**Background**

Garden and beach shops want an armless folding deck chair that one person can carry, set up and put away alone. Owners leave it on terraces and sand through the summer and store it in a hall cupboard or shed. Chairs of this kind are often too heavy to carry far, and their cloth gets dirty long before the frame wears out.

**Goals**

- Carry one sitter of 110 kg (1,080 N) without breaking or tipping.
- Offer at least three back positions that span at least 12 degrees, set by hand while the chair is empty. The chosen position must hold under the sitter.
- Have a cloth at least 380 mm wide that comes off for washing without tools. The chair must still fold flat after the cloth has shrunk by 2 percent.
- Weigh no more than 6.5 kg.
- Stay comfortable to touch on bare skin after standing in full sun.

**Constraints**

- Volume: 2,000 chairs a year.
- Cost: no more than 40 euros a chair, ex works, including all tooling spread over the first year.
- Width: no more than 670 mm, so that chairs stand in a row on a narrow terrace.
- Folded: no more than 1,550 mm long and 130 mm thick.
- Environment: sun, rain and salt air from spring to autumn; dry storage in winter.
- Any fastener that the owner has to tighten takes a common metric key.
- The chair stands on paving, decking, grass or sand and is fixed to nothing.

# The design

**What the sitter does to the frame**

The sitter hangs in a cloth between a head end and a front end. In the flattest setting the cloth is shallow, so it pulls harder than the sitter weighs: about 1,330 N at the head, an estimate still to be tested. With the sitter well back, I take the whole 1,080 N as going down the back's support, 540 N a side. Someone perched on the front edge can put nearly all the weight on the front feet, so each of those also gets 540 N.

**Two frames, one inside the other**

Two frames cross at a pivot. The back frame runs from the head to the front feet, and the seat frame from the front edge to the rear feet. A prop hinged behind the back frame stands on the seat frame.

If the frames folded one on top of the other, poles of 40, 38 and 36 mm and a 28 mm stop would make 142 mm before any gaps, over the 130 allowed. So the seat frame nests inside the back frame. Folded, it fills the stretch from 145 to 1,250 mm above the front feet, and the back frame's crossbars stay outside that: two near the feet, two at the head. That makes the back rails 1,360 mm long.

The prop arms could hang outside the back rails. That makes the chair 600 + 2 × (3.2 + 36) = 678 mm wide, over the limit unless the cloth gives up width, and hangs each hinge pin from one side. I put the arms in line behind the rails, with a fork round a lug. This costs folded thickness, which nesting has freed.

**Hollow cane for the long poles**

Aluminium tube is light but gets hot in the sun. Turned hardwood is pleasant to touch but solid: filling the 22 mm bores of all six long poles adds π/4 × 22² × 5,860 mm at 0.7 g/cm³, some 1.6 kg, and takes the chair past 6.5 kg. Bamboo is hollow, cool to touch and cheap, which also suits the cost aim.

Bamboo breaks in bending at about 105 to 140 MPa. I aim to stay at or below half the lower figure, 52 MPa.

- **Back rail, 40 mm.** A front foot's 540 N, 447 mm from the pivot and with the rail 27° from the floor, gives 215 N·m, or about 39 MPa at the pivot. A 36 mm rail would reach about 56.
- **Seat rail, 38 mm.** In the steepest setting the prop presses 505 N on each rail, 371 mm from the pivot and 423 mm from the foot. That is 100 N·m, about 33 MPa at a peg's 14 mm socket.

**Holding the back at four angles**

At the flattest setting the prop meets the seat rails at 38°, so friction will not hold it. Notches would have to reach the middle of the 25 mm prop bar, 12.5 mm deep, and the rail's wall is only 8 mm. A cast ratchet needs tooling that 2,000 chairs would have to pay for. I use turned pegs, four on each seat rail.

The pegs stand 110 mm apart, which puts the back at 43.9, 39.2, 33.7 and 27.2° from the floor. Any three neighbours would span less than 12°; four span 16.7°. Each stands 28 mm proud, above the top of the bar, so the bar must be lifted over it. The push on a peg is 540 × cos 38° = 426 N, 12.5 mm above the rail: 20 MPa in its 13.9 mm tenon. If one side took it all, that would be 40 MPa. An 11.9 mm tenon would then reach 40 × (13.9/11.9)³ = 64, over my 52. A hard landing that doubles the 40 to 80 still stays below the 105 at which bamboo may break.

**A cloth that locks itself and comes off**

Cloth tacked to the frame cannot be washed, and a pocket sewn round a bar cannot leave a bar that is glued in. So each end of the frame has a pair of bars 6.5 mm apart. The empty pocket goes through the gap, and a 22 mm rod is slid into it from the side. Pull on the cloth jams the rod against both bars. Drawn up, it lies between the rails and cannot slide out.

The cloth is polyester canvas, 430 mm wide, its sides bound with tape. Folded, the two bars that it runs over are 847 + 234 = 1,081 mm apart. The cloth between them is cut to give about 1,118 mm with the rods drawn up, an estimate to be tested. Two percent of shrinkage takes 22 of the spare 37 mm.

The head sling bar is the hardest-worked bar. At 32 mm I estimate 52 MPa at worst, still to be tested. Stress goes with the cube of the diameter, so a 25 mm bar would see about 109 MPa and could break.

**Pivots that do not crush a hollow pole**

A plain bolt drawn tight would squeeze the cane. At each main pivot an M8 × 70 bolt instead pulls a sleeve nut against a 50 mm steel tube. The rails turn on tube and sleeve, 10 mm across in 10.5 mm holes. Tube and sleeve together are 75 mm long; the rails and washer between the heads take 74, which leaves 1 mm of end play with the bolt drawn up. The tube yields at about 5.4 kN, so the bolt must be snug and not forced. Both heads are sunk and take a 5 mm hexagon key.

The prop turns on 6 mm semi-tubular rivets, which pass through clearance holes in lug and fork and are rolled over a washer on the inner cheek.

All these pivots turn freely, so the folded chair could swing open and trap fingers. A 550 mm strap of hook-and-loop tape is kept wound on the rear bar, its first turn glued there. With the chair folded and the prop swung up, the strap goes beside the cloth, round the two head bars and the prop bar, and grips itself. Pulled tight, it draws the rear bar some 20 mm toward the prop and holds both there.

**Joints and weather**

Bar ends are cut to round tenons and glued into blind sockets. The tips bottom in the sockets, and this sets the frame's width; the shoulders stop short of the rail. A 3.9 mm bamboo pin crosses each joint in case the glue lets go. Plugs close the poles' ends. The prop arms are open at the fork, so each has a 5 mm drain just above its lower plug.

**Making 2,000 a year**

Nothing needs a mould or die. Poles are sawn and dressed, with the cane's rings standing 1.2 mm proud, then drilled from one end as datum so that left and right pegs agree. Bars are turned; most share one tenon size, and the prop bar is the same piece as the head bar. Pegs, plugs, pins, rods and lugs come from round stock. The cloth is one flat blank, cut, bound and sewn. Varnish is kept off the glue faces. Bolts, sleeve nuts, rivets, washers, tape, thread and strap are bought in stock sizes; the pivot tubes are sawn from tube and zinc-plated.

**Order of assembly**

1. Glue the seat frame's bars into one rail and close it with the other. Pin the joints, then fit plugs and pegs.
2. Build the back frame and the prop in the same way.
3. Rivet the lugs into the prop's forks, then glue them into the back rails. The forks keep them in line while the glue sets.
4. Bring the frames together, add washers, tubes and sleeve nuts, and tighten the bolts.
5. Thread the finished sling through its gaps and slide in the rods.
6. Glue the strap's first turn to the rear bar and wind up the rest.

**Check against the brief**

- **110 kg sitter:** missed. The estimates for a sitter at rest stay at or below 52 MPa, but one who drops into the cloth can bring the head sling bar to about 104, where bamboo may break, and a rod can slide out of a slack cloth. Both must be cured, and the chair then tested under load. In every setting the two bars that the cloth runs over stand between the front and rear feet, the head one by only about 10 mm in the flattest.
- **Back positions:** met, four over 16.7° for the three over 12° asked, set by hand. Holding under load is to be tested.
- **Cloth:** width met, 430 mm for the 380 asked; removal without tools met as drawn, since the rods slide out by hand, but to be shown again with the caps. Folding after shrinkage is to be tested.
- **Mass:** to be weighed again with the steel bar, the caps and the catch. The model's 5.7 kg leaves 0.8 kg for what they add.
- **Touch in the sun:** to be tested.
- **Width:** met, 603 mm over the rivet heads against 670.
- **Folded size:** met, 1,370 mm at most against 1,550, with the prop swung up, and 108 mm thick against 130.
- **Weather:** to be tested. The main pivot holes are not sealed, and rain that enters there finds no drain in the plugged rails. The holes must be varnished inside, and each rail drained at its lower plug as the arms are.
- **Ground:** fixed to nothing. Standing is to be tested, above all on sand: rear feet that sink some 20 mm deeper than the front ones use up the head bar's 10 mm. Whether the rails need wider feet must be settled before release.
- **Metric key:** met, 5 mm.
- **Cost:** not costed. Cane, shared tenons, stock hardware and the absence of moulds serve it.

Weak spots, and what must change:

- The head sling bar has a margin of about 2 on breaking, but works well above the 15 to 20 MPa that builders allow bamboo for lasting loads. A sitter who drops into the cloth can double the load, so the bar must become a galvanized steel tube, covered where the cloth leaves it bare to the sun. Its size and end joints are still to be worked out, for the 167 N·m that gives 52 MPa in the 32 mm bar and for twice that in a drop, and it adds weight. The rails, at 39 and 33 MPa, also exceed that allowance: their life under repeated sitting must be worked out, and the poles thickened if it falls short.
- Clearances are small at the rings: 1.3 mm between the rails with the end play taken up, and 1.9 mm between prop arm and back rail with the prop swung up. Limits for the rings' height and the poles' bow must be worked out from these.
- With the cloth slack, a rod hangs below the rails and can slide out, and the next sitter could fall. The cloth must get end caps that keep each rod in even when slack, and that open by hand. At the head they must reach past the pocket, as the 500 mm rod there stands 35 mm out of the cloth on each side. At the front they have only about 3.5 mm between cloth and rail. Their cut and closure are still to be worked out, and tried with wet and sandy cloth.
- Only the strap holds the folded chair shut. If the owner leaves it undone, the chair can swing open and trap fingers. It must get a catch that closes by itself, still to be worked out.

The model that follows does not yet have the steel bar, the caps over the rods' ends, the catch or the rails' drains. All must be in before the chair is released.

design.py (build123d, millimetres) builds the pieces and their assembly, and ends with product, the parts list, where each made piece names the folder of its shop programs. Its other words: bodies: what moves as one, the first standing still; joins: how the copies of a body hold; joints: a tree, each at 0 in the pose drawn; after: joints that move first; holds_by: the pair that keeps a setting, or hand, or load; lifted: off the floor for this move; order: each copy with the way it comes from, and how far; show: about six seconds of the product at work; set: formed after fitting; comes_out: pulls right out; prop: only held or worked on; slings: cloth or cord fast to two bodies; seat: steadied by a rider; in_place: wound, tied or threaded where it sits; carries: the load of its use; yearly: how many are made in a year; spec: the ratings, loads, sizes and flows of such a product.

FILE: design.py
"""Folding deck chair: three bamboo frames and a canvas sling."""

from math import acos, asin, atan2, cos, degrees, hypot, radians, sin, sqrt, tan

from build123d import *


LEFT, RIGHT = SIDES = 1, -1
ABOVE, BELOW = (0, 0, 1), (0, 0, -1)
ON, UNDER = (Align.CENTER, Align.CENTER, Align.MIN), (Align.CENTER, Align.CENTER, Align.MAX)

# Cane, stained brown. Grown cane brings its own nodes and is only scraped, sawn and drilled; the stock here is plain,
# so the nodes are left standing when it is dressed
BORE = 22  # rails and arms are hollow
THIN_D, THICK_D, SLING_BAR_D, PEG_D = 25, 27, 32, 23  # solid cane, for bars and pegs
NODE_RISE, NODE_CREST, NODE_FLANK = 1.2, 3, 15  # height, half the crest, half the swelling
SCAR_R, SCAR_DEPTH = 3, 0.6  # the ring on each node
END_NODE = 10  # from an end that is cut near a node
KNOB_R, EDGE_R, CHAMFER = 6, 3, 1
PLUG_SEAT_D, PLUG_LENGTH = 25, 15
PLUG_SEAT_DEPTH, DRILL_POINT = 14.4, 118  # a plug is flush when its chamfer lands on the cone of its drilled seat

# Joints, glued with waterproof resin. The tenons bottom in their sockets, which sets a frame's width;
# each is then drilled together with its pole, and pinned
GLUE_PLAY, SHOULDER_GAP = 0.1, 1
SOCKET_D, SOCKET_FLOOR = 20, 12  # the floor lies past the pole's axis, in the far wall
HEAD_SOCKET_D, FRONT_SOCKET_D = 26, 24  # for the sling bars
PEG_SOCKET_D, PEG_FLOOR = 14, 14  # slim, to leave the seat rail its strength
TENON_D = SOCKET_D - GLUE_PLAY
PIN_HOLE, PIN_LENGTH = 4, 34

# Main pivots: an M8 connector bolt draws a sleeve nut tight against a steel tube. The rails turn on tube and sleeve, and
# are not squeezed. Both heads lie flush and are touched in with brown, but left open to the key
BOLT_D, BOLT_LENGTH, BOLT_HEAD_D, BOLT_HEAD_H, BOLT_KEY = 8, 70, 19, 3.3, 5
SLEEVE_D, SLEEVE_LENGTH, SLEEVE_THREAD, NUT_HEAD_D, NUT_HEAD_H = 10, 25, 21.3, 18, 2.3
TUBE_BORE, TUBE_LENGTH, PIVOT_HOLE = 8.4, 50, 10.5
HEAD_SEAT_D, HEAD_SEAT_DEPTH, NUT_SEAT_D, NUT_SEAT_DEPTH = 20, 3.5, 19, 3
RAIL_GAP = 3.2
WASHER_D, WASHER_BORE, WASHER_T = 30, 10.5, 2.5  # ISO 7093 M10, between the rails

# Back frame, measured from the front feet
BACK_D, BACK_LENGTH, BACK_SPAN = 40, 1360, 560
BACK_PIVOT, BACK_LUG = 450, 920
LOW_BAR_AT, FOOT_BAR_AT, HEAD_SLING_BAR_AT, HEAD_BAR_AT = BACK_BARS = 65, 115, 1297, 1332
BACK_NODES = {LEFT: (235, 605, 985, BACK_LENGTH - END_NODE), RIGHT: (185, 545, 945, BACK_LENGTH - END_NODE)}

# Seat frame, measured from the front ends of its rails
SEAT_D, SEAT_LENGTH, SEAT_PIVOT = 38, 1105, 305
SEAT_SPAN = BACK_SPAN - BACK_D - SEAT_D - 2 * RAIL_GAP
FRONT_BAR_AT, FRONT_SLING_BAR_AT, REAR_BAR_AT = SEAT_BARS = 35, 71, 1070
SEAT_NODES = END_NODE, 370, 730, SEAT_LENGTH - END_NODE
PEG_FIRST, PEG_PITCH, PEG_HEIGHT = 700, 110, 28
PEG_COUNT, PEG_IN_USE = 4, 3
PEGS = [PEG_FIRST + k * PEG_PITCH for k in range(PEG_COUNT)]

# Prop, measured from the forked ends of its arms
ARM_D, ARM_LENGTH, ARM_PIVOT, PROP_BAR_AT = 36, 465, 15, 425
ARM_NODES = 150, ARM_LENGTH - END_NODE
FORK_WIDTH, FORK_DEPTH = 14, 45
LUG_REACH, LUG_SHOULDER, LUG_NOSE = 42, 18, 13  # eye and shoulder from the rail's axis, and the wood beyond the eye
LUG_THICK, LUG_HOLE = FORK_WIDTH - 0.5, 6.8
DRAIN_D, DRAIN_AT = 5, ARM_LENGTH - PLUG_LENGTH - 3  # rain that enters at the fork passes the bar's tenon and runs out at the plug

# Prop hinges: a semi-tubular rivet lies free in both cheeks, and its inner end is rolled over a washer
PROP_PIN_D, PROP_PIN_LENGTH, PROP_PIN_HOLE = 6, 40, 6.2
PROP_PIN_HEAD_D, PROP_PIN_HEAD_H = 10.5, 3.6
ROLL_D, ROLL_H, ROLL_BORE = 9, 1.2, 4.2
PROP_WASHER_D, PROP_WASHER_BORE, PROP_WASHER_T = 12, 6.4, 1.6  # ISO 7089 M6
PROP_SEAT_D, PROP_SEAT_DEPTH = 13, 1.2

# Crossbars: the span of their frame, its poles' diameter, the bar's diameter, its sockets' diameter, its nodes from the middle
BARS = {
    "head": (BACK_SPAN, BACK_D, THIN_D, SOCKET_D, (0,)),  # the prop's bar is the same
    "head sling": (BACK_SPAN, BACK_D, SLING_BAR_D, HEAD_SOCKET_D, ()),
    "foot": (BACK_SPAN, BACK_D, THICK_D, SOCKET_D, (-100, 175)),
    "low": (BACK_SPAN, BACK_D, THICK_D, SOCKET_D, (-220, 155)),
    "front": (SEAT_SPAN, SEAT_D, THICK_D, SOCKET_D, (30,)),
    "front sling": (SEAT_SPAN, SEAT_D, SLING_BAR_D, FRONT_SOCKET_D, ()),
    "rear": (SEAT_SPAN, SEAT_D, THIN_D, SOCKET_D, (0,)),
}

# Sling, of pre-shrunk polyester canvas. Each empty pocket is threaded between a pair of bars, and its rod is pushed in.
# The filled pocket is thicker than the gap: a sitter draws it up between the rails until it jams against both bars
CLOTH, SLING_WIDTH = 0.5, 430
TAPE, BINDING_WIDTH = 0.3, 12  # the sides are bound with a folded tape instead of turned under
SLING_SLOPE, SAG_R, SAG_RUN_OUT = 56, 710, 15
SEAM_ROWS, LAP = (9, 14), 10  # from where the cloth meets a bar: on to two rows of stitches, and back to the turnover's end
NECK_R, NECK_RUN = 3, 15  # a third row closes the pocket, wide enough for the rod to slide in after washing
THREAD_D, STITCH_AT = 0.4, SLING_WIDTH / 2 - BINDING_WIDTH + 1
LAYER_PITCH = CLOTH + 2 * TAPE + 0.1
ROD_D, ROD_END_R, HEAD_ROD_LENGTH = 22, 8, 500  # the round ends lead it in between the rails
FRONT_ROD_LENGTH = SLING_WIDTH - 4
HEAD_ROD_AT, HEAD_ROD_HANG, FRONT_ROD_AT, FRONT_ROD_HANG = 1305, 32, 50, 37  # the rods hang as they are pushed in

# Strap, which holds the folded chair shut. It is drawn wound up on the rear bar, to which its first turn is glued
STRAP_WIDTH, STRAP_LENGTH, STRAP_ROLL_D, STRAP_AT = 25, 550, 38.5, 200  # its place is measured from the bar's middle


def polar(length, angle):
    """Angles are seen from the side, from the floor's rearward direction."""
    return Vector(0, cos(radians(angle)), sin(radians(angle))) * length


def heading(v):
    return degrees(atan2(v.Z, v.Y))


def frame(pivot, angle, pivot_at):
    """A frame's place: x runs along its poles, y to the left, z out of its upper face."""
    return Location(Plane(pivot, x_dir=polar(1, angle), z_dir=polar(1, angle + 90))) * Pos(-pivot_at, 0, 0)


def place(on, along, up=0):
    return (on * Pos(along, 0, up)).position


def triangle(peg):
    """With the prop bar on the seat rails and against this peg: the angle between the frames, and the prop's to the back."""
    hinge = Vector(0, BACK_LUG - BACK_PIVOT, -LUG_REACH)
    bar = Vector(0, peg - (PEG_D + THIN_D) / 2 - SEAT_PIVOT, (SEAT_D + THIN_D) / 2)
    a, b, c = hinge.length, bar.length, PROP_BAR_AT - ARM_PIVOT
    toward_bar = heading(hinge) - degrees(acos((a * a + b * b - c * c) / (2 * a * b)))
    return heading(bar) - toward_bar, heading(polar(b, toward_bar) - hinge)


OPENING, PROP_ANGLE = triangle(PEGS[PEG_IN_USE - 1])
TOE = Vector(0, EDGE_R - BACK_PIVOT, EDGE_R - BACK_D / 2)
HEEL = Vector(0, SEAT_LENGTH - SEAT_PIVOT - KNOB_R, KNOB_R - SEAT_D / 2 - NODE_RISE).rotate(Axis.X, -OPENING)
BACK_ANGLE = degrees(asin((KNOB_R - EDGE_R) / (HEEL - TOE).length)) - heading(HEEL - TOE)
PIVOT = Vector(0, 0, EDGE_R - TOE.rotate(Axis.X, BACK_ANGLE).Z)
BACK = frame(PIVOT, BACK_ANGLE, BACK_PIVOT)
SEAT = frame(PIVOT, BACK_ANGLE - OPENING, SEAT_PIVOT)
HINGE = place(BACK, BACK_LUG, -LUG_REACH)
PROP = frame(HINGE, BACK_ANGLE + PROP_ANGLE, ARM_PIVOT)
HEAD_ROD, FRONT_ROD = place(BACK, HEAD_ROD_AT, -HEAD_ROD_HANG), place(SEAT, FRONT_ROD_AT, -FRONT_ROD_HANG)


def swellings(d, nodes):
    """The corners of a cane's outline at its nodes."""
    r, crest = d / 2, d / 2 + NODE_RISE
    return [p for x in nodes for p in ((x - NODE_FLANK, r), (x - NODE_CREST, crest), (x + NODE_CREST, crest), (x + NODE_FLANK, r))]


def scars(d, nodes):
    """The centres of the arcs that ring the nodes."""
    return [(x, d / 2 + NODE_RISE + SCAR_R - SCAR_DEPTH) for x in nodes]


def pole_skin(length, d, nodes):
    """The corners of a pole's outline from end to end. An end at a node keeps the node's thickness."""
    corners = swellings(d, nodes)[:-2] + [(length, d / 2 + NODE_RISE)]
    return [(0, d / 2 + NODE_RISE)] + corners[2:] if nodes[0] == END_NODE else [(0, d / 2)] + corners


def end_radius(d, r):
    return KNOB_R if r > d / 2 else EDGE_R


def sockets(d, places, mouth, size=SOCKET_D, floor=SOCKET_FLOOR):
    """Holes are (place along the pole, the way they open, diameter, depth)."""
    return [(x, mouth, size, d / 2 + floor) for x in places]


def pin_holes(places, depth):
    return [(x, BELOW, PIN_HOLE, depth) for x in places]


def back_holes(side):
    inward, outward = (0, -side, 0), (0, side, 0)
    pivot = [(BACK_PIVOT, outward, HEAD_SEAT_D, HEAD_SEAT_DEPTH), (BACK_PIVOT, outward, PIVOT_HOLE, BACK_D)]
    bars = sockets(BACK_D, [LOW_BAR_AT, FOOT_BAR_AT, HEAD_BAR_AT], inward) + sockets(BACK_D, [HEAD_SLING_BAR_AT], inward, HEAD_SOCKET_D)
    return bars + sockets(BACK_D, [BACK_LUG], BELOW) + pin_holes(BACK_BARS, PIN_LENGTH) + pivot


def seat_holes(side):
    inward = 0, -side, 0
    pivot = [(SEAT_PIVOT, inward, NUT_SEAT_D, NUT_SEAT_DEPTH), (SEAT_PIVOT, inward, PIVOT_HOLE, SEAT_D)]
    bars = sockets(SEAT_D, [FRONT_BAR_AT, REAR_BAR_AT], inward) + sockets(SEAT_D, [FRONT_SLING_BAR_AT], inward, FRONT_SOCKET_D)
    return bars + sockets(SEAT_D, PEGS, ABOVE, PEG_SOCKET_D, PEG_FLOOR) + pin_holes(SEAT_BARS, PIN_LENGTH) + pivot


def arm_holes():
    inward = 0, -LEFT, 0
    hinge = [(ARM_PIVOT, inward, PROP_SEAT_D, PROP_SEAT_DEPTH), (ARM_PIVOT, inward, PROP_PIN_HOLE, ARM_D)]
    return sockets(ARM_D, [PROP_BAR_AT], inward) + pin_holes([PROP_BAR_AT], ARM_D) + hinge + [(DRAIN_AT, BELOW, DRAIN_D, ARM_D)]


def pole(length, d, nodes, holes, plugged):
    skin, bit = pole_skin(length, d, nodes), PLUG_SEAT_D / 2
    seat = (0, -bit), (PLUG_SEAT_DEPTH, -bit), (PLUG_SEAT_DEPTH + bit / tan(radians(DRILL_POINT / 2)), 0), (PLUG_SEAT_DEPTH, bit), (0, bit)
    with BuildPart() as cane:
        with BuildSketch() as section:
            Polygon((0, BORE / 2), (length, BORE / 2), *skin[::-1], align=None)
            for x, r in (skin[0], skin[-1]):
                fillet(section.vertices().sort_by_distance((x, r))[0], end_radius(d, r))
            with Locations(*scars(d, nodes)):
                Circle(SCAR_R, mode=Mode.SUBTRACT)
            for x in plugged:
                with Locations((x, 0)):
                    Polygon(*seat, align=None, rotation=180 if x else 0, mode=Mode.SUBTRACT)
        revolve(axis=Axis.X)
        for x, mouth, size, depth in holes:
            with Locations(Plane((x, 0, 0), z_dir=mouth).offset(d / 2)):
                Hole(size / 2, depth if depth < d else None)
    return cane.part


def make_back_rail(side):
    return pole(BACK_LENGTH, BACK_D, BACK_NODES[side], back_holes(side), (0, BACK_LENGTH))


def make_seat_rail(side):
    return pole(SEAT_LENGTH, SEAT_D, SEAT_NODES, seat_holes(side), (0, SEAT_LENGTH))


def make_prop_arm():
    with BuildPart() as arm:
        add(pole(ARM_LENGTH, ARM_D, ARM_NODES, arm_holes(), [ARM_LENGTH]))
        with BuildSketch():
            SlotOverall(2 * FORK_DEPTH, FORK_WIDTH)
        extrude(amount=ARM_D, both=True, mode=Mode.SUBTRACT)
    return arm.part


def tenon(pole_d, d, socket):
    """The outline of a pared end, from its tip to the full diameter d, measured from the axis of the pole that it enters."""
    r, neck = (socket - GLUE_PLAY) / 2, pole_d / 2 + SHOULDER_GAP
    return [(-SOCKET_FLOOR, r - CHAMFER), (CHAMFER - SOCKET_FLOOR, r), (neck, r), (neck + d / 2 - r, d / 2)]


def bar_outline(kind):
    span, pole_d, d, socket, nodes = BARS[kind]
    end = [(x - span / 2, r) for x, r in tenon(pole_d, d, socket)]
    return end + swellings(d, nodes) + [(-x, r) for x, r in end[::-1]]


def make_bar(kind):
    span, _, d, _, nodes = BARS[kind]
    outline = bar_outline(kind)
    with BuildPart() as bar:
        with BuildSketch():
            Polygon((outline[0][0], 0), (outline[-1][0], 0), *outline[::-1], align=None)
            for centre in scars(d, nodes):
                with Locations(centre):
                    Circle(SCAR_R, mode=Mode.SUBTRACT)
        revolve(axis=Axis.X)
        with GridLocations(span, 0, 2, 1):
            Hole(PIN_HOLE / 2)
    return bar.part


def peg_tenon():
    """From the tip to the square shoulder, which stands on the rail."""
    r = (PEG_SOCKET_D - GLUE_PLAY) / 2
    return [(-PEG_FLOOR, r - CHAMFER), (CHAMFER - PEG_FLOOR, r), (SEAT_D / 2, r), (SEAT_D / 2, PEG_D / 2)]


def make_peg():
    top = SEAT_D / 2 + PEG_HEIGHT
    with BuildPart() as peg:
        with BuildSketch():
            Polygon((-PEG_FLOOR, 0), (top, 0), (top, PEG_D / 2), *peg_tenon()[::-1], align=None)
        revolve(axis=Axis.X)
        fillet(peg.edges().filter_by(GeomType.CIRCLE).sort_by(Axis.X)[-1], EDGE_R)
    return peg.part


def dowel(d, start, end, edge=0):
    with BuildPart() as stick:
        with BuildSketch(Plane.YZ.offset(start)):
            Circle(d / 2)
        extrude(amount=end - start)
        if edge:
            chamfer(stick.edges().filter_by(GeomType.CIRCLE), edge)
    return stick.part


def make_lug():
    tip = LUG_REACH + LUG_NOSE
    with BuildPart() as lug:
        add(dowel(TENON_D, -SOCKET_FLOOR, tip, CHAMFER))
        with Locations(*[(LUG_SHOULDER, 0, side * (LUG_THICK + TENON_D) / 2) for side in SIDES]):
            Box(tip, TENON_D, TENON_D, align=(Align.MIN, Align.CENTER, Align.CENTER), mode=Mode.SUBTRACT)
        with Locations((LUG_REACH, 0, 0)):
            Hole(LUG_HOLE / 2)
    return lug.part


def make_plug():
    return dowel(PLUG_SEAT_D - GLUE_PLAY, 0, PLUG_LENGTH, CHAMFER)


def make_pin():
    return dowel(PIN_HOLE - GLUE_PLAY, 0, PIN_LENGTH)


def make_rod(length):
    with BuildPart() as rod:
        add(dowel(ROD_D, -length / 2, length / 2))
        fillet(rod.edges().filter_by(GeomType.CIRCLE), ROD_END_R)
    return rod.part


def tangent(a, ra, b, rb):
    """The straight from one circle to the next: its start, heading and length. A negative radius is passed clockwise."""
    span, step = b - a, rb - ra
    way = heading(span) - degrees(asin(step / span.length))
    return a + polar(ra, way - 90), way, sqrt(span.length**2 - step**2)


def pocket(bar, rod, way, hand):
    """An end of the sling, which reaches its bar along way: the circles that it passes, and the places of its stitch rows.

    It runs over the bar, in at the neck, round the rod, and back under itself.
    """
    middle, hug, aside = (SLING_BAR_D + CLOTH + LAYER_PITCH) / 2, (ROD_D + CLOTH) / 2, NECK_R + LAYER_PITCH / 2
    over, under, up = middle + LAYER_PITCH / 2, middle - LAYER_PITCH / 2, way - 90 * hand
    down = tangent(bar, hand * middle, rod, 0)[1]
    neck, out = rod - polar(sqrt((hug + NECK_R) ** 2 + NECK_RUN**2 - aside**2), down), polar(aside, down - 90 * hand)
    end = bar + polar(under, up) - polar(LAP, way)
    circles = [(bar, over), (neck + out, -NECK_R), (rod, hug), (neck - out, -NECK_R), (bar, -under), (end, 0)]
    rows = [(bar + polar(middle, a), a) for a in (up + hand * degrees(at / middle) for at in SEAM_ROWS)] + [(neck, down + 90)]
    return circles, [Location(Plane(at, x_dir=(1, 0, 0), z_dir=polar(1, a))) for at, a in rows]


def drape():
    """The sling's middle line from end to end, as legs (start, heading, straight, radius, turn), and its stitch rows."""
    head, front = place(BACK, HEAD_SLING_BAR_AT), place(SEAT, FRONT_SLING_BAR_AT)
    over = (SLING_BAR_D + CLOTH) / 2 + LAYER_PITCH
    start, down = head + polar(over + SAG_R, SLING_SLOPE + 90), polar(1, SLING_SLOPE + 180)
    reach, to_front = hypot(over + SAG_R, SAG_RUN_OUT), front - start
    sag = start + down * (to_front.dot(down) - sqrt(reach**2 - to_front.cross(down).length ** 2))
    head_end, head_rows = pocket(head, HEAD_ROD, SLING_SLOPE, -1)
    front_end, front_rows = pocket(front, FRONT_ROD, tangent(sag, -SAG_R, front, over)[1], 1)
    circles = head_end[::-1] + [(sag, -SAG_R)] + front_end
    lines = [tangent(*a, *b) for a, b in zip(circles, circles[1:])]
    arcs = [(abs(r), (b[1] - a[1]) % (360 if r > 0 else -360)) for (_, r), a, b in zip(circles[1:], lines, lines[1:])]
    return [line + arc for line, arc in zip(lines, arcs + [(0, 0)])], head_rows + front_rows


def draped(section):
    """A section, carried along the sling from end to end."""
    legs, _ = drape()
    with BuildPart() as cloth:
        with BuildLine(Plane.YZ) as path:
            for start, way, straight, radius, turn in legs:
                line = PolarLine((start.Y, start.Z), straight, way)
                if turn:
                    JernArc(line @ 1, line % 1, radius, turn)
        with BuildSketch(Plane(legs[0][0], x_dir=(1, 0, 0), z_dir=polar(1, legs[0][1]))):
            add(section)
        sweep(path=path.wire())
    return cloth.part


def make_sling():
    return draped(Rectangle(SLING_WIDTH, CLOTH))


def make_binding(side):
    with BuildSketch() as fold:
        with Locations((-side * (SLING_WIDTH / 2 + TAPE - BINDING_WIDTH / 2), 0)):
            Rectangle(BINDING_WIDTH, CLOTH + 2 * TAPE)
        Rectangle(SLING_WIDTH, CLOTH, mode=Mode.SUBTRACT)
    return draped(fold.sketch)


def make_stitching():
    """A row along each binding, and three across each pocket."""
    with BuildPart() as thread:
        with BuildSketch(mode=Mode.PRIVATE) as row:
            with Locations((STITCH_AT, 0)):
                Rectangle(THREAD_D, CLOTH + 2 * TAPE)
        add(draped(row.sketch))
        mirror(about=Plane.YZ)
        with Locations(*drape()[1]):
            Box(2 * STITCH_AT, THREAD_D, LAYER_PITCH + CLOTH + TAPE)
    return thread.part


def make_bolt():
    with BuildPart() as bolt:
        Cylinder(BOLT_HEAD_D / 2, BOLT_HEAD_H, align=ON)
        chamfer(bolt.edges().sort_by(Axis.Z)[-1], BOLT_HEAD_H / 2)
        Cylinder(BOLT_D / 2, BOLT_LENGTH, align=UNDER)
        with BuildSketch(Plane.XY.offset(BOLT_HEAD_H)):
            RegularPolygon(BOLT_KEY / 2, 6, major_radius=False)
        extrude(amount=-BOLT_HEAD_H, mode=Mode.SUBTRACT)
    return bolt.part


def ring(d, bore, height):
    with BuildPart() as part:
        Cylinder(d / 2, height, align=ON)
        Hole(bore / 2)
    return part.part


def make_pivot_tube():
    return ring(SLEEVE_D, TUBE_BORE, TUBE_LENGTH)


def make_nut():
    with BuildPart() as nut:
        Cylinder(NUT_HEAD_D / 2, NUT_HEAD_H, align=ON)
        fillet(nut.edges().sort_by(Axis.Z)[-1], NUT_HEAD_H / 2)
        Cylinder(SLEEVE_D / 2, SLEEVE_LENGTH, align=UNDER)
        with Locations((0, 0, -SLEEVE_LENGTH)):
            Cylinder(BOLT_D / 2, SLEEVE_THREAD, align=ON, mode=Mode.SUBTRACT)
        with BuildSketch(Plane.XY.offset(NUT_HEAD_H)):
            RegularPolygon(BOLT_KEY / 2, 6, major_radius=False)
        extrude(amount=-BOLT_KEY, mode=Mode.SUBTRACT)
    return nut.part

def make_prop_pin():
    """The rivet as set."""
    grip = ARM_D - PROP_SEAT_DEPTH + PROP_WASHER_T
    with BuildPart() as pin:
        with BuildSketch(Plane.XZ):
            with BuildLine():
                TangentArc((0, PROP_PIN_HEAD_H), (PROP_PIN_HEAD_D / 2, 0), tangent=(1, 0))
                Polyline((PROP_PIN_HEAD_D / 2, 0), (0, 0), (0, PROP_PIN_HEAD_H))
            make_face()
        revolve(axis=Axis.Z)
        Cylinder(PROP_PIN_D / 2, grip, align=UNDER)
        with Locations((0, 0, -grip)):
            Cylinder(ROLL_D / 2, ROLL_H, align=UNDER)
            fillet(pin.edges().sort_by(Axis.Z)[0], 0.8 * ROLL_H)
            Cylinder(ROLL_BORE / 2, 2 * ROLL_H, mode=Mode.SUBTRACT)
    return pin.part


if __name__ == "__main__":
    peg, lug, plug, pin, arm = make_peg(), make_lug(), make_plug(), make_pin(), make_prop_arm()
    bolt, tube, nut, prop_pin = make_bolt(), make_pivot_tube(), make_nut(), make_prop_pin()
    washer, prop_washer = ring(WASHER_D, WASHER_BORE, WASHER_T), ring(PROP_WASHER_D, PROP_WASHER_BORE, PROP_WASHER_T)
    across, upward, rearward = Rot(0, 0, -90), Rot(0, -90, 0), Rot(0, 90, 0) * Rot(90, 0, 0)
    inward, outward = {s: Rot(90 * s, 0, 0) for s in SIDES}, {s: Rot(-90 * s, 0, 0) for s in SIDES}
    back = {s: BACK * Pos(0, s * BACK_SPAN / 2, 0) for s in SIDES}
    seat = {s: SEAT * Pos(0, s * SEAT_SPAN / 2, 0) for s in SIDES}
    prop = {s: PROP * Pos(0, s * BACK_SPAN / 2, 0) for s in SIDES}
    bolt_seat = {s: back[s] * Pos(BACK_PIVOT, s * (BACK_D / 2 - HEAD_SEAT_DEPTH), 0) for s in SIDES}

    assembly = Compound(children=[
        seat[LEFT] * make_seat_rail(LEFT),  # Left seat rail-1
        seat[RIGHT] * make_seat_rail(RIGHT),  # Right seat rail-1
        SEAT * Pos(FRONT_BAR_AT, 0, 0) * across * make_bar("front"),  # Front bar-1
        SEAT * Pos(FRONT_SLING_BAR_AT, 0, 0) * across * make_bar("front sling"),  # Front sling bar-1
        SEAT * Pos(REAR_BAR_AT, 0, 0) * across * make_bar("rear"),  # Rear bar-1
        *[seat[s] * Pos(x, 0, 0) * upward * peg for s in SIDES for x in PEGS],  # Peg
        *[seat[s] * Pos(x, 0, -SEAT_D / 2) * upward * pin for s in SIDES for x in SEAT_BARS],  # Pin
        *[seat[s] * Pos(x, 0, 0) * plug for s in SIDES for x in (0, SEAT_LENGTH - PLUG_LENGTH)],  # Plug
        back[LEFT] * make_back_rail(LEFT),  # Left back rail-1
        back[RIGHT] * make_back_rail(RIGHT),  # Right back rail-1
        BACK * Pos(LOW_BAR_AT, 0, 0) * across * make_bar("low"),  # Lower foot bar-1
        BACK * Pos(FOOT_BAR_AT, 0, 0) * across * make_bar("foot"),  # Upper foot bar-1
        BACK * Pos(HEAD_SLING_BAR_AT, 0, 0) * across * make_bar("head sling"),  # Head sling bar-1
        BACK * Pos(HEAD_BAR_AT, 0, 0) * across * make_bar("head"),  # Head bar-1
        *[back[s] * Pos(BACK_LUG, 0, 0) * rearward * lug for s in SIDES],  # Hinge lug
        *[back[s] * Pos(x, 0, -BACK_D / 2) * upward * pin for s in SIDES for x in BACK_BARS],  # Pin
        *[back[s] * Pos(x, 0, 0) * plug for s in SIDES for x in (0, BACK_LENGTH - PLUG_LENGTH)],  # Plug
        *[prop[s] * Rot(90 - 90 * s, 0, 0) * arm for s in SIDES],  # Prop arm
        PROP * Pos(PROP_BAR_AT, 0, 0) * across * make_bar("head"),  # Prop bar-1
        *[prop[s] * Pos(PROP_BAR_AT, 0, -PIN_LENGTH / 2) * upward * pin for s in SIDES],  # Pin
        *[prop[s] * Pos(ARM_LENGTH - PLUG_LENGTH, 0, 0) * plug for s in SIDES],  # Plug
        *[prop[s] * Pos(ARM_PIVOT, s * ARM_D / 2, 0) * outward[s] * prop_pin for s in SIDES],  # Prop pin
        *[prop[s] * Pos(ARM_PIVOT, s * (PROP_SEAT_DEPTH - ARM_D / 2), 0) * inward[s] * prop_washer for s in SIDES],  # Prop washer
        *[bolt_seat[s] * outward[s] * bolt for s in SIDES],  # Pivot bolt
        *[bolt_seat[s] * inward[s] * tube for s in SIDES],  # Pivot tube
        *[back[s] * Pos(BACK_PIVOT, -s * BACK_D / 2, 0) * inward[s] * washer for s in SIDES],  # Washer
        *[bolt_seat[s] * inward[s] * Pos(0, 0, TUBE_LENGTH + SLEEVE_LENGTH) * nut for s in SIDES],  # Sleeve nut
        make_sling(),  # Sling-1
        make_binding(LEFT),  # Left binding-1
        make_binding(RIGHT),  # Right binding-1
        make_stitching(),  # Stitching-1
        Pos(HEAD_ROD) * make_rod(HEAD_ROD_LENGTH),  # Head rod-1
        Pos(FRONT_ROD) * make_rod(FRONT_ROD_LENGTH),  # Front rod-1
        SEAT * Pos(REAR_BAR_AT, STRAP_AT + STRAP_WIDTH / 2, 0) * inward[LEFT] * ring(STRAP_ROLL_D, THIN_D + GLUE_PLAY, STRAP_WIDTH),  # Strap-1
    ])

SEAT_RAILS, BACK_RAILS, ARMS = ["Left seat rail-1", "Right seat rail-1"], ["Left back rail-1", "Right back rail-1"], ["Prop arm-1", "Prop arm-2"]
FRAMES = {  # place, poles, bars
    "seat": (SEAT, SEAT_RAILS, ["Front bar-1", "Front sling bar-1", "Rear bar-1"]),
    "back": (BACK, BACK_RAILS, ["Lower foot bar-1", "Upper foot bar-1", "Head sling bar-1", "Head bar-1"]),
    "prop": (PROP, ARMS, ["Prop bar-1"]),
}
HOSTS = {  # the pole that each small copy is glued into
    "Pin": [p for _, poles, bars in FRAMES.values() for p in poles for _ in bars],
    "Plug": [p for p in SEAT_RAILS + BACK_RAILS for _ in range(2)] + ARMS,
    "Peg": [p for p in SEAT_RAILS for _ in PEGS],
    "Hinge lug": BACK_RAILS,
}
GLUED = {f"{name}-{k}": host for name, hosts in HOSTS.items() for k, host in enumerate(hosts, 1)}
STAINED = ["Left seat rail", "Right seat rail", "Left back rail", "Right back rail", "Prop arm", "Front bar", "Front sling bar", "Rear bar",
           "Lower foot bar", "Upper foot bar", "Head sling bar", "Head bar", "Peg", "Pin", "Head rod", "Front rod"]
CANE, CUT_CANE, CANVAS, THREAD, BROWN = "#684d2e bamboo", "#b4976a bamboo", "#d8d8d0 fabric", "#ecece6 fabric", "#5e4529 paint"
SEWN = ["Left binding-1", "Right binding-1", "Stitching-1"]

# Joint values: the most upright setting, how far the back is raised to clear a peg, and the prop along the back, up and down
UPRIGHT, UPRIGHT_PROP = triangle(PEGS[0])[0] - OPENING, triangle(PEGS[0])[1] - PROP_ANGLE
LIFT, PROP_UP, PROP_STOWED = 5, -PROP_ANGLE, -PROP_ANGLE - 180
DRAWN_OUT = BACK_SPAN + BACK_D  # the rods come out sideways, for washing the sling


def made(name, material, finish):
    return {"folder": name.lower().replace(" ", "_"), "material": material, "finish": finish}


def copies(name, count):
    return [f"{name}-{k + 1}" for k in range(count)]


def glued(body, name=""):
    return [copy for copy, host in GLUED.items() if host in FRAMES[body][1] and copy.startswith(name)]


def members(body):
    return FRAMES[body][1] + FRAMES[body][2] + glued(body)


def toward(on, along, up):
    return place(on, along, up) - place(on, 0)


def put(names, direction, travel=50):
    return {"put": names, "from": direction, "travel": travel}


def glue_up(body):
    """Bars into the left pole, the right pole onto them, then pins and plugs."""
    on, poles, bars = FRAMES[body]
    plugs = glued(body, "Plug")
    ends = [(plugs, 1)] if body == "prop" else [(plugs[::2], -1), (plugs[1::2], 1)]
    return [{"put": poles[:1]}, put(bars, [1, 0, 0]), put(poles[1:], [1, 0, 0]), put(glued(body, "Pin"), toward(on, 0, -1)),
            *[put(names, toward(on, out, 0)) for names, out in ends]]


product = {
    "name": "Folding bamboo deck chair",
    "yearly": 2000,
    "pieces": {
        **{name: made(name, "bamboo", CANE) for name in STAINED},
        "Prop bar": made("Head bar", "bamboo", CANE),
        **{name: made(name, "bamboo", CUT_CANE) for name in ("Plug", "Hinge lug")},
        "Sling": made("Sling", "fabric", CANVAS),
        **{f"{side} binding": {"bought": f"polyester binding tape {2 * BINDING_WIDTH} wide, by the metre, {side.lower()} side", "material": "fabric", "finish": CANVAS, "grams": 5}
           for side in ("Left", "Right")},
        "Stitching": {"bought": "bonded polyester thread Tex 90, off the cone", "material": "fabric", "finish": THREAD, "grams": 1.5},
        "Strap": {"bought": f"hook-and-loop tape, hooks on one face and loops on the other, {STRAP_WIDTH} wide, {STRAP_LENGTH} long",
                  "material": "fabric", "finish": CANVAS, "grams": 10},
        "Pivot tube": made("Pivot tube", "mild steel S235", "zinc steel"),
        "Pivot bolt": {"bought": f"furniture connector bolt M{BOLT_D} x {BOLT_LENGTH}, {BOLT_KEY} mm hex socket, zinc steel",
                       "material": "zinc steel", "finish": BROWN, "grams": 27.7,
                       "threads": [{"male": True, "d": BOLT_D, "pitch": 1.25, "from": [0, 0, -BOLT_LENGTH], "to": [0, 0, -2]}]},
        "Washer": {"bought": f"large or penny washer ISO7093 M10, {WASHER_D} x {WASHER_T}, zinc steel", "material": "mild steel", "finish": "zinc steel", "grams": 12.2},
        "Sleeve nut": {"bought": f"sleeve nut M{BOLT_D} x {SLEEVE_LENGTH}, flat head {NUT_HEAD_D}, hexagon socket {BOLT_KEY}, steel",
                       "material": "mild steel S235", "finish": BROWN, "grams": 12.4,
                       "threads": [{"male": False, "d": BOLT_D, "pitch": 1.25, "from": [0, 0, -SLEEVE_LENGTH], "to": [0, 0, SLEEVE_THREAD - SLEEVE_LENGTH]}]},
        "Prop pin": {"bought": f"semi-tubular rivet {PROP_PIN_D} x {PROP_PIN_LENGTH}, round head, zinc steel", "material": "zinc steel", "finish": BROWN, "grams": 10, "set": True},
        "Prop washer": {"bought": f"ISO7089 M{PROP_PIN_D}", "finish": BROWN},
    },
    "bodies": {  # the sling belongs to no one body, and the pivots' hardware is free to turn
        "seat": members("seat") + ["Strap-1"],
        "back": members("back") + [copy for name in ("Pivot bolt", "Pivot tube", "Washer", "Sleeve nut") for copy in copies(name, 2)],
        "prop": members("prop") + copies("Prop pin", 2) + copies("Prop washer", 2),
        "head rod": ["Head rod-1"],
        "front rod": ["Front rod-1"],
    },
    "joins": [
        *[[bar, p, "glue"] for _, poles, bars in FRAMES.values() for bar in bars for p in poles],
        *[[copy, host, "glue"] for copy, host in GLUED.items()],
        *[[*pair, "stake"] for pair in zip(copies("Prop pin", 2), copies("Prop washer", 2))],
        *[[copy, "Sling-1", "sew"] for copy in SEWN],
        ["Strap-1", "Rear bar-1", "glue"],
    ],
    "joints": [
        # No stop ends the fold: it is given from lying flat to just past the most upright setting
        {"name": "fold", "type": "hinge", "on": "seat", "moves": "back", "at": PIVOT, "axis": [1, 0, 0], "range": [-OPENING, UPRIGHT + LIFT],
         "after": {"prop": PROP_UP}, "lifted": True, "holds_by": ["Prop bar-1", f"Peg-{PEG_IN_USE}"]},
        {"name": "prop", "type": "hinge", "on": "back", "moves": "prop", "at": HINGE, "axis": [1, 0, 0], "range": [PROP_STOWED, PROP_UP],
         "after": {"fold": -OPENING}, "lifted": True, "holds_by": ["Prop bar-1", "Left seat rail-1"]},
        # The rods stay in when the chair is folded. They slide in the sling's pockets, not on the frames, and rise to the bars under load
        *[{"name": rod, "type": "slide", "on": body, "moves": rod, "at": at, "axis": [1, 0, 0], "range": [0, DRAWN_OUT], "comes_out": True}
          for rod, body, at in (("head rod", "back", HEAD_ROD), ("front rod", "seat", FRONT_ROD))],
    ],
    "slings": [[copy, "front rod", "head rod"] for copy in ["Sling-1", *SEWN]],
    "order": [
        *glue_up("seat"),
        put(glued("seat", "Peg"), toward(SEAT, 0, 1)),
        {"group": "back", "steps": [
            *glue_up("back"),
            {"group": "prop", "steps": [  # the lugs are riveted in first, so that the forks keep them in line while their glue sets
                *glue_up("prop"),
                put(glued("back", "Hinge lug"), toward(BACK, 0, 1)),
                put(["Prop washer-1"], [1, 0, 0]), put(["Prop pin-1"], [-1, 0, 0]),
                put(["Prop washer-2"], [-1, 0, 0]), put(["Prop pin-2"], [1, 0, 0])]},
            put(["@prop"], toward(BACK, 0, -1))]},
        {"put": ["@back"], "path": [toward(SEAT, 0, 2 * PEG_HEIGHT), toward(SEAT, -BACK_LENGTH, 0)]},
        put(copies("Washer", 2), toward(BACK, 0, 1)),
        put(["Pivot tube-1"], [-1, 0, 0], BOLT_LENGTH), put(["Sleeve nut-1"], [1, 0, 0]), put(["Pivot bolt-1"], [-1, 0, 0], BOLT_LENGTH + 10),
        put(["Pivot tube-2"], [1, 0, 0], BOLT_LENGTH), put(["Sleeve nut-2"], [-1, 0, 0]), put(["Pivot bolt-2"], [1, 0, 0], BOLT_LENGTH + 10),
        {"group": "sling", "steps": [{"put": ["Sling-1"]}, {"put": SEWN[:2], "in_place": "threaded"}, {"put": SEWN[2:], "in_place": "threaded"}]},
        {"put": ["@sling"], "in_place": "threaded"},
        put(["Head rod-1", "Front rod-1"], [1, 0, 0], DRAWN_OUT),
        {"put": ["Strap-1"], "in_place": "threaded"},
    ],
    "show": [
        {"move": {"fold": UPRIGHT + LIFT}, "seconds": 0.6},
        {"move": {"prop": UPRIGHT_PROP}, "seconds": 0.5},
        {"move": {"fold": UPRIGHT}, "seconds": 0.5},
        {"move": {"fold": UPRIGHT + LIFT}, "seconds": 0.4},
        {"move": {"prop": PROP_UP}, "seconds": 0.8},
        {"move": {"fold": -OPENING}, "seconds": 1.2},
        {"move": {"fold": LIFT}, "seconds": 1.2},
        {"move": {"prop": 0}, "seconds": 0.7},
        {"move": {"fold": 0}, "seconds": 0.4},
    ],
    "carries": [{"on": ["Sling-1"], "newtons": 1080}],
    "spec": {"size": [600, 1150, 785], "grams": 5700},
}
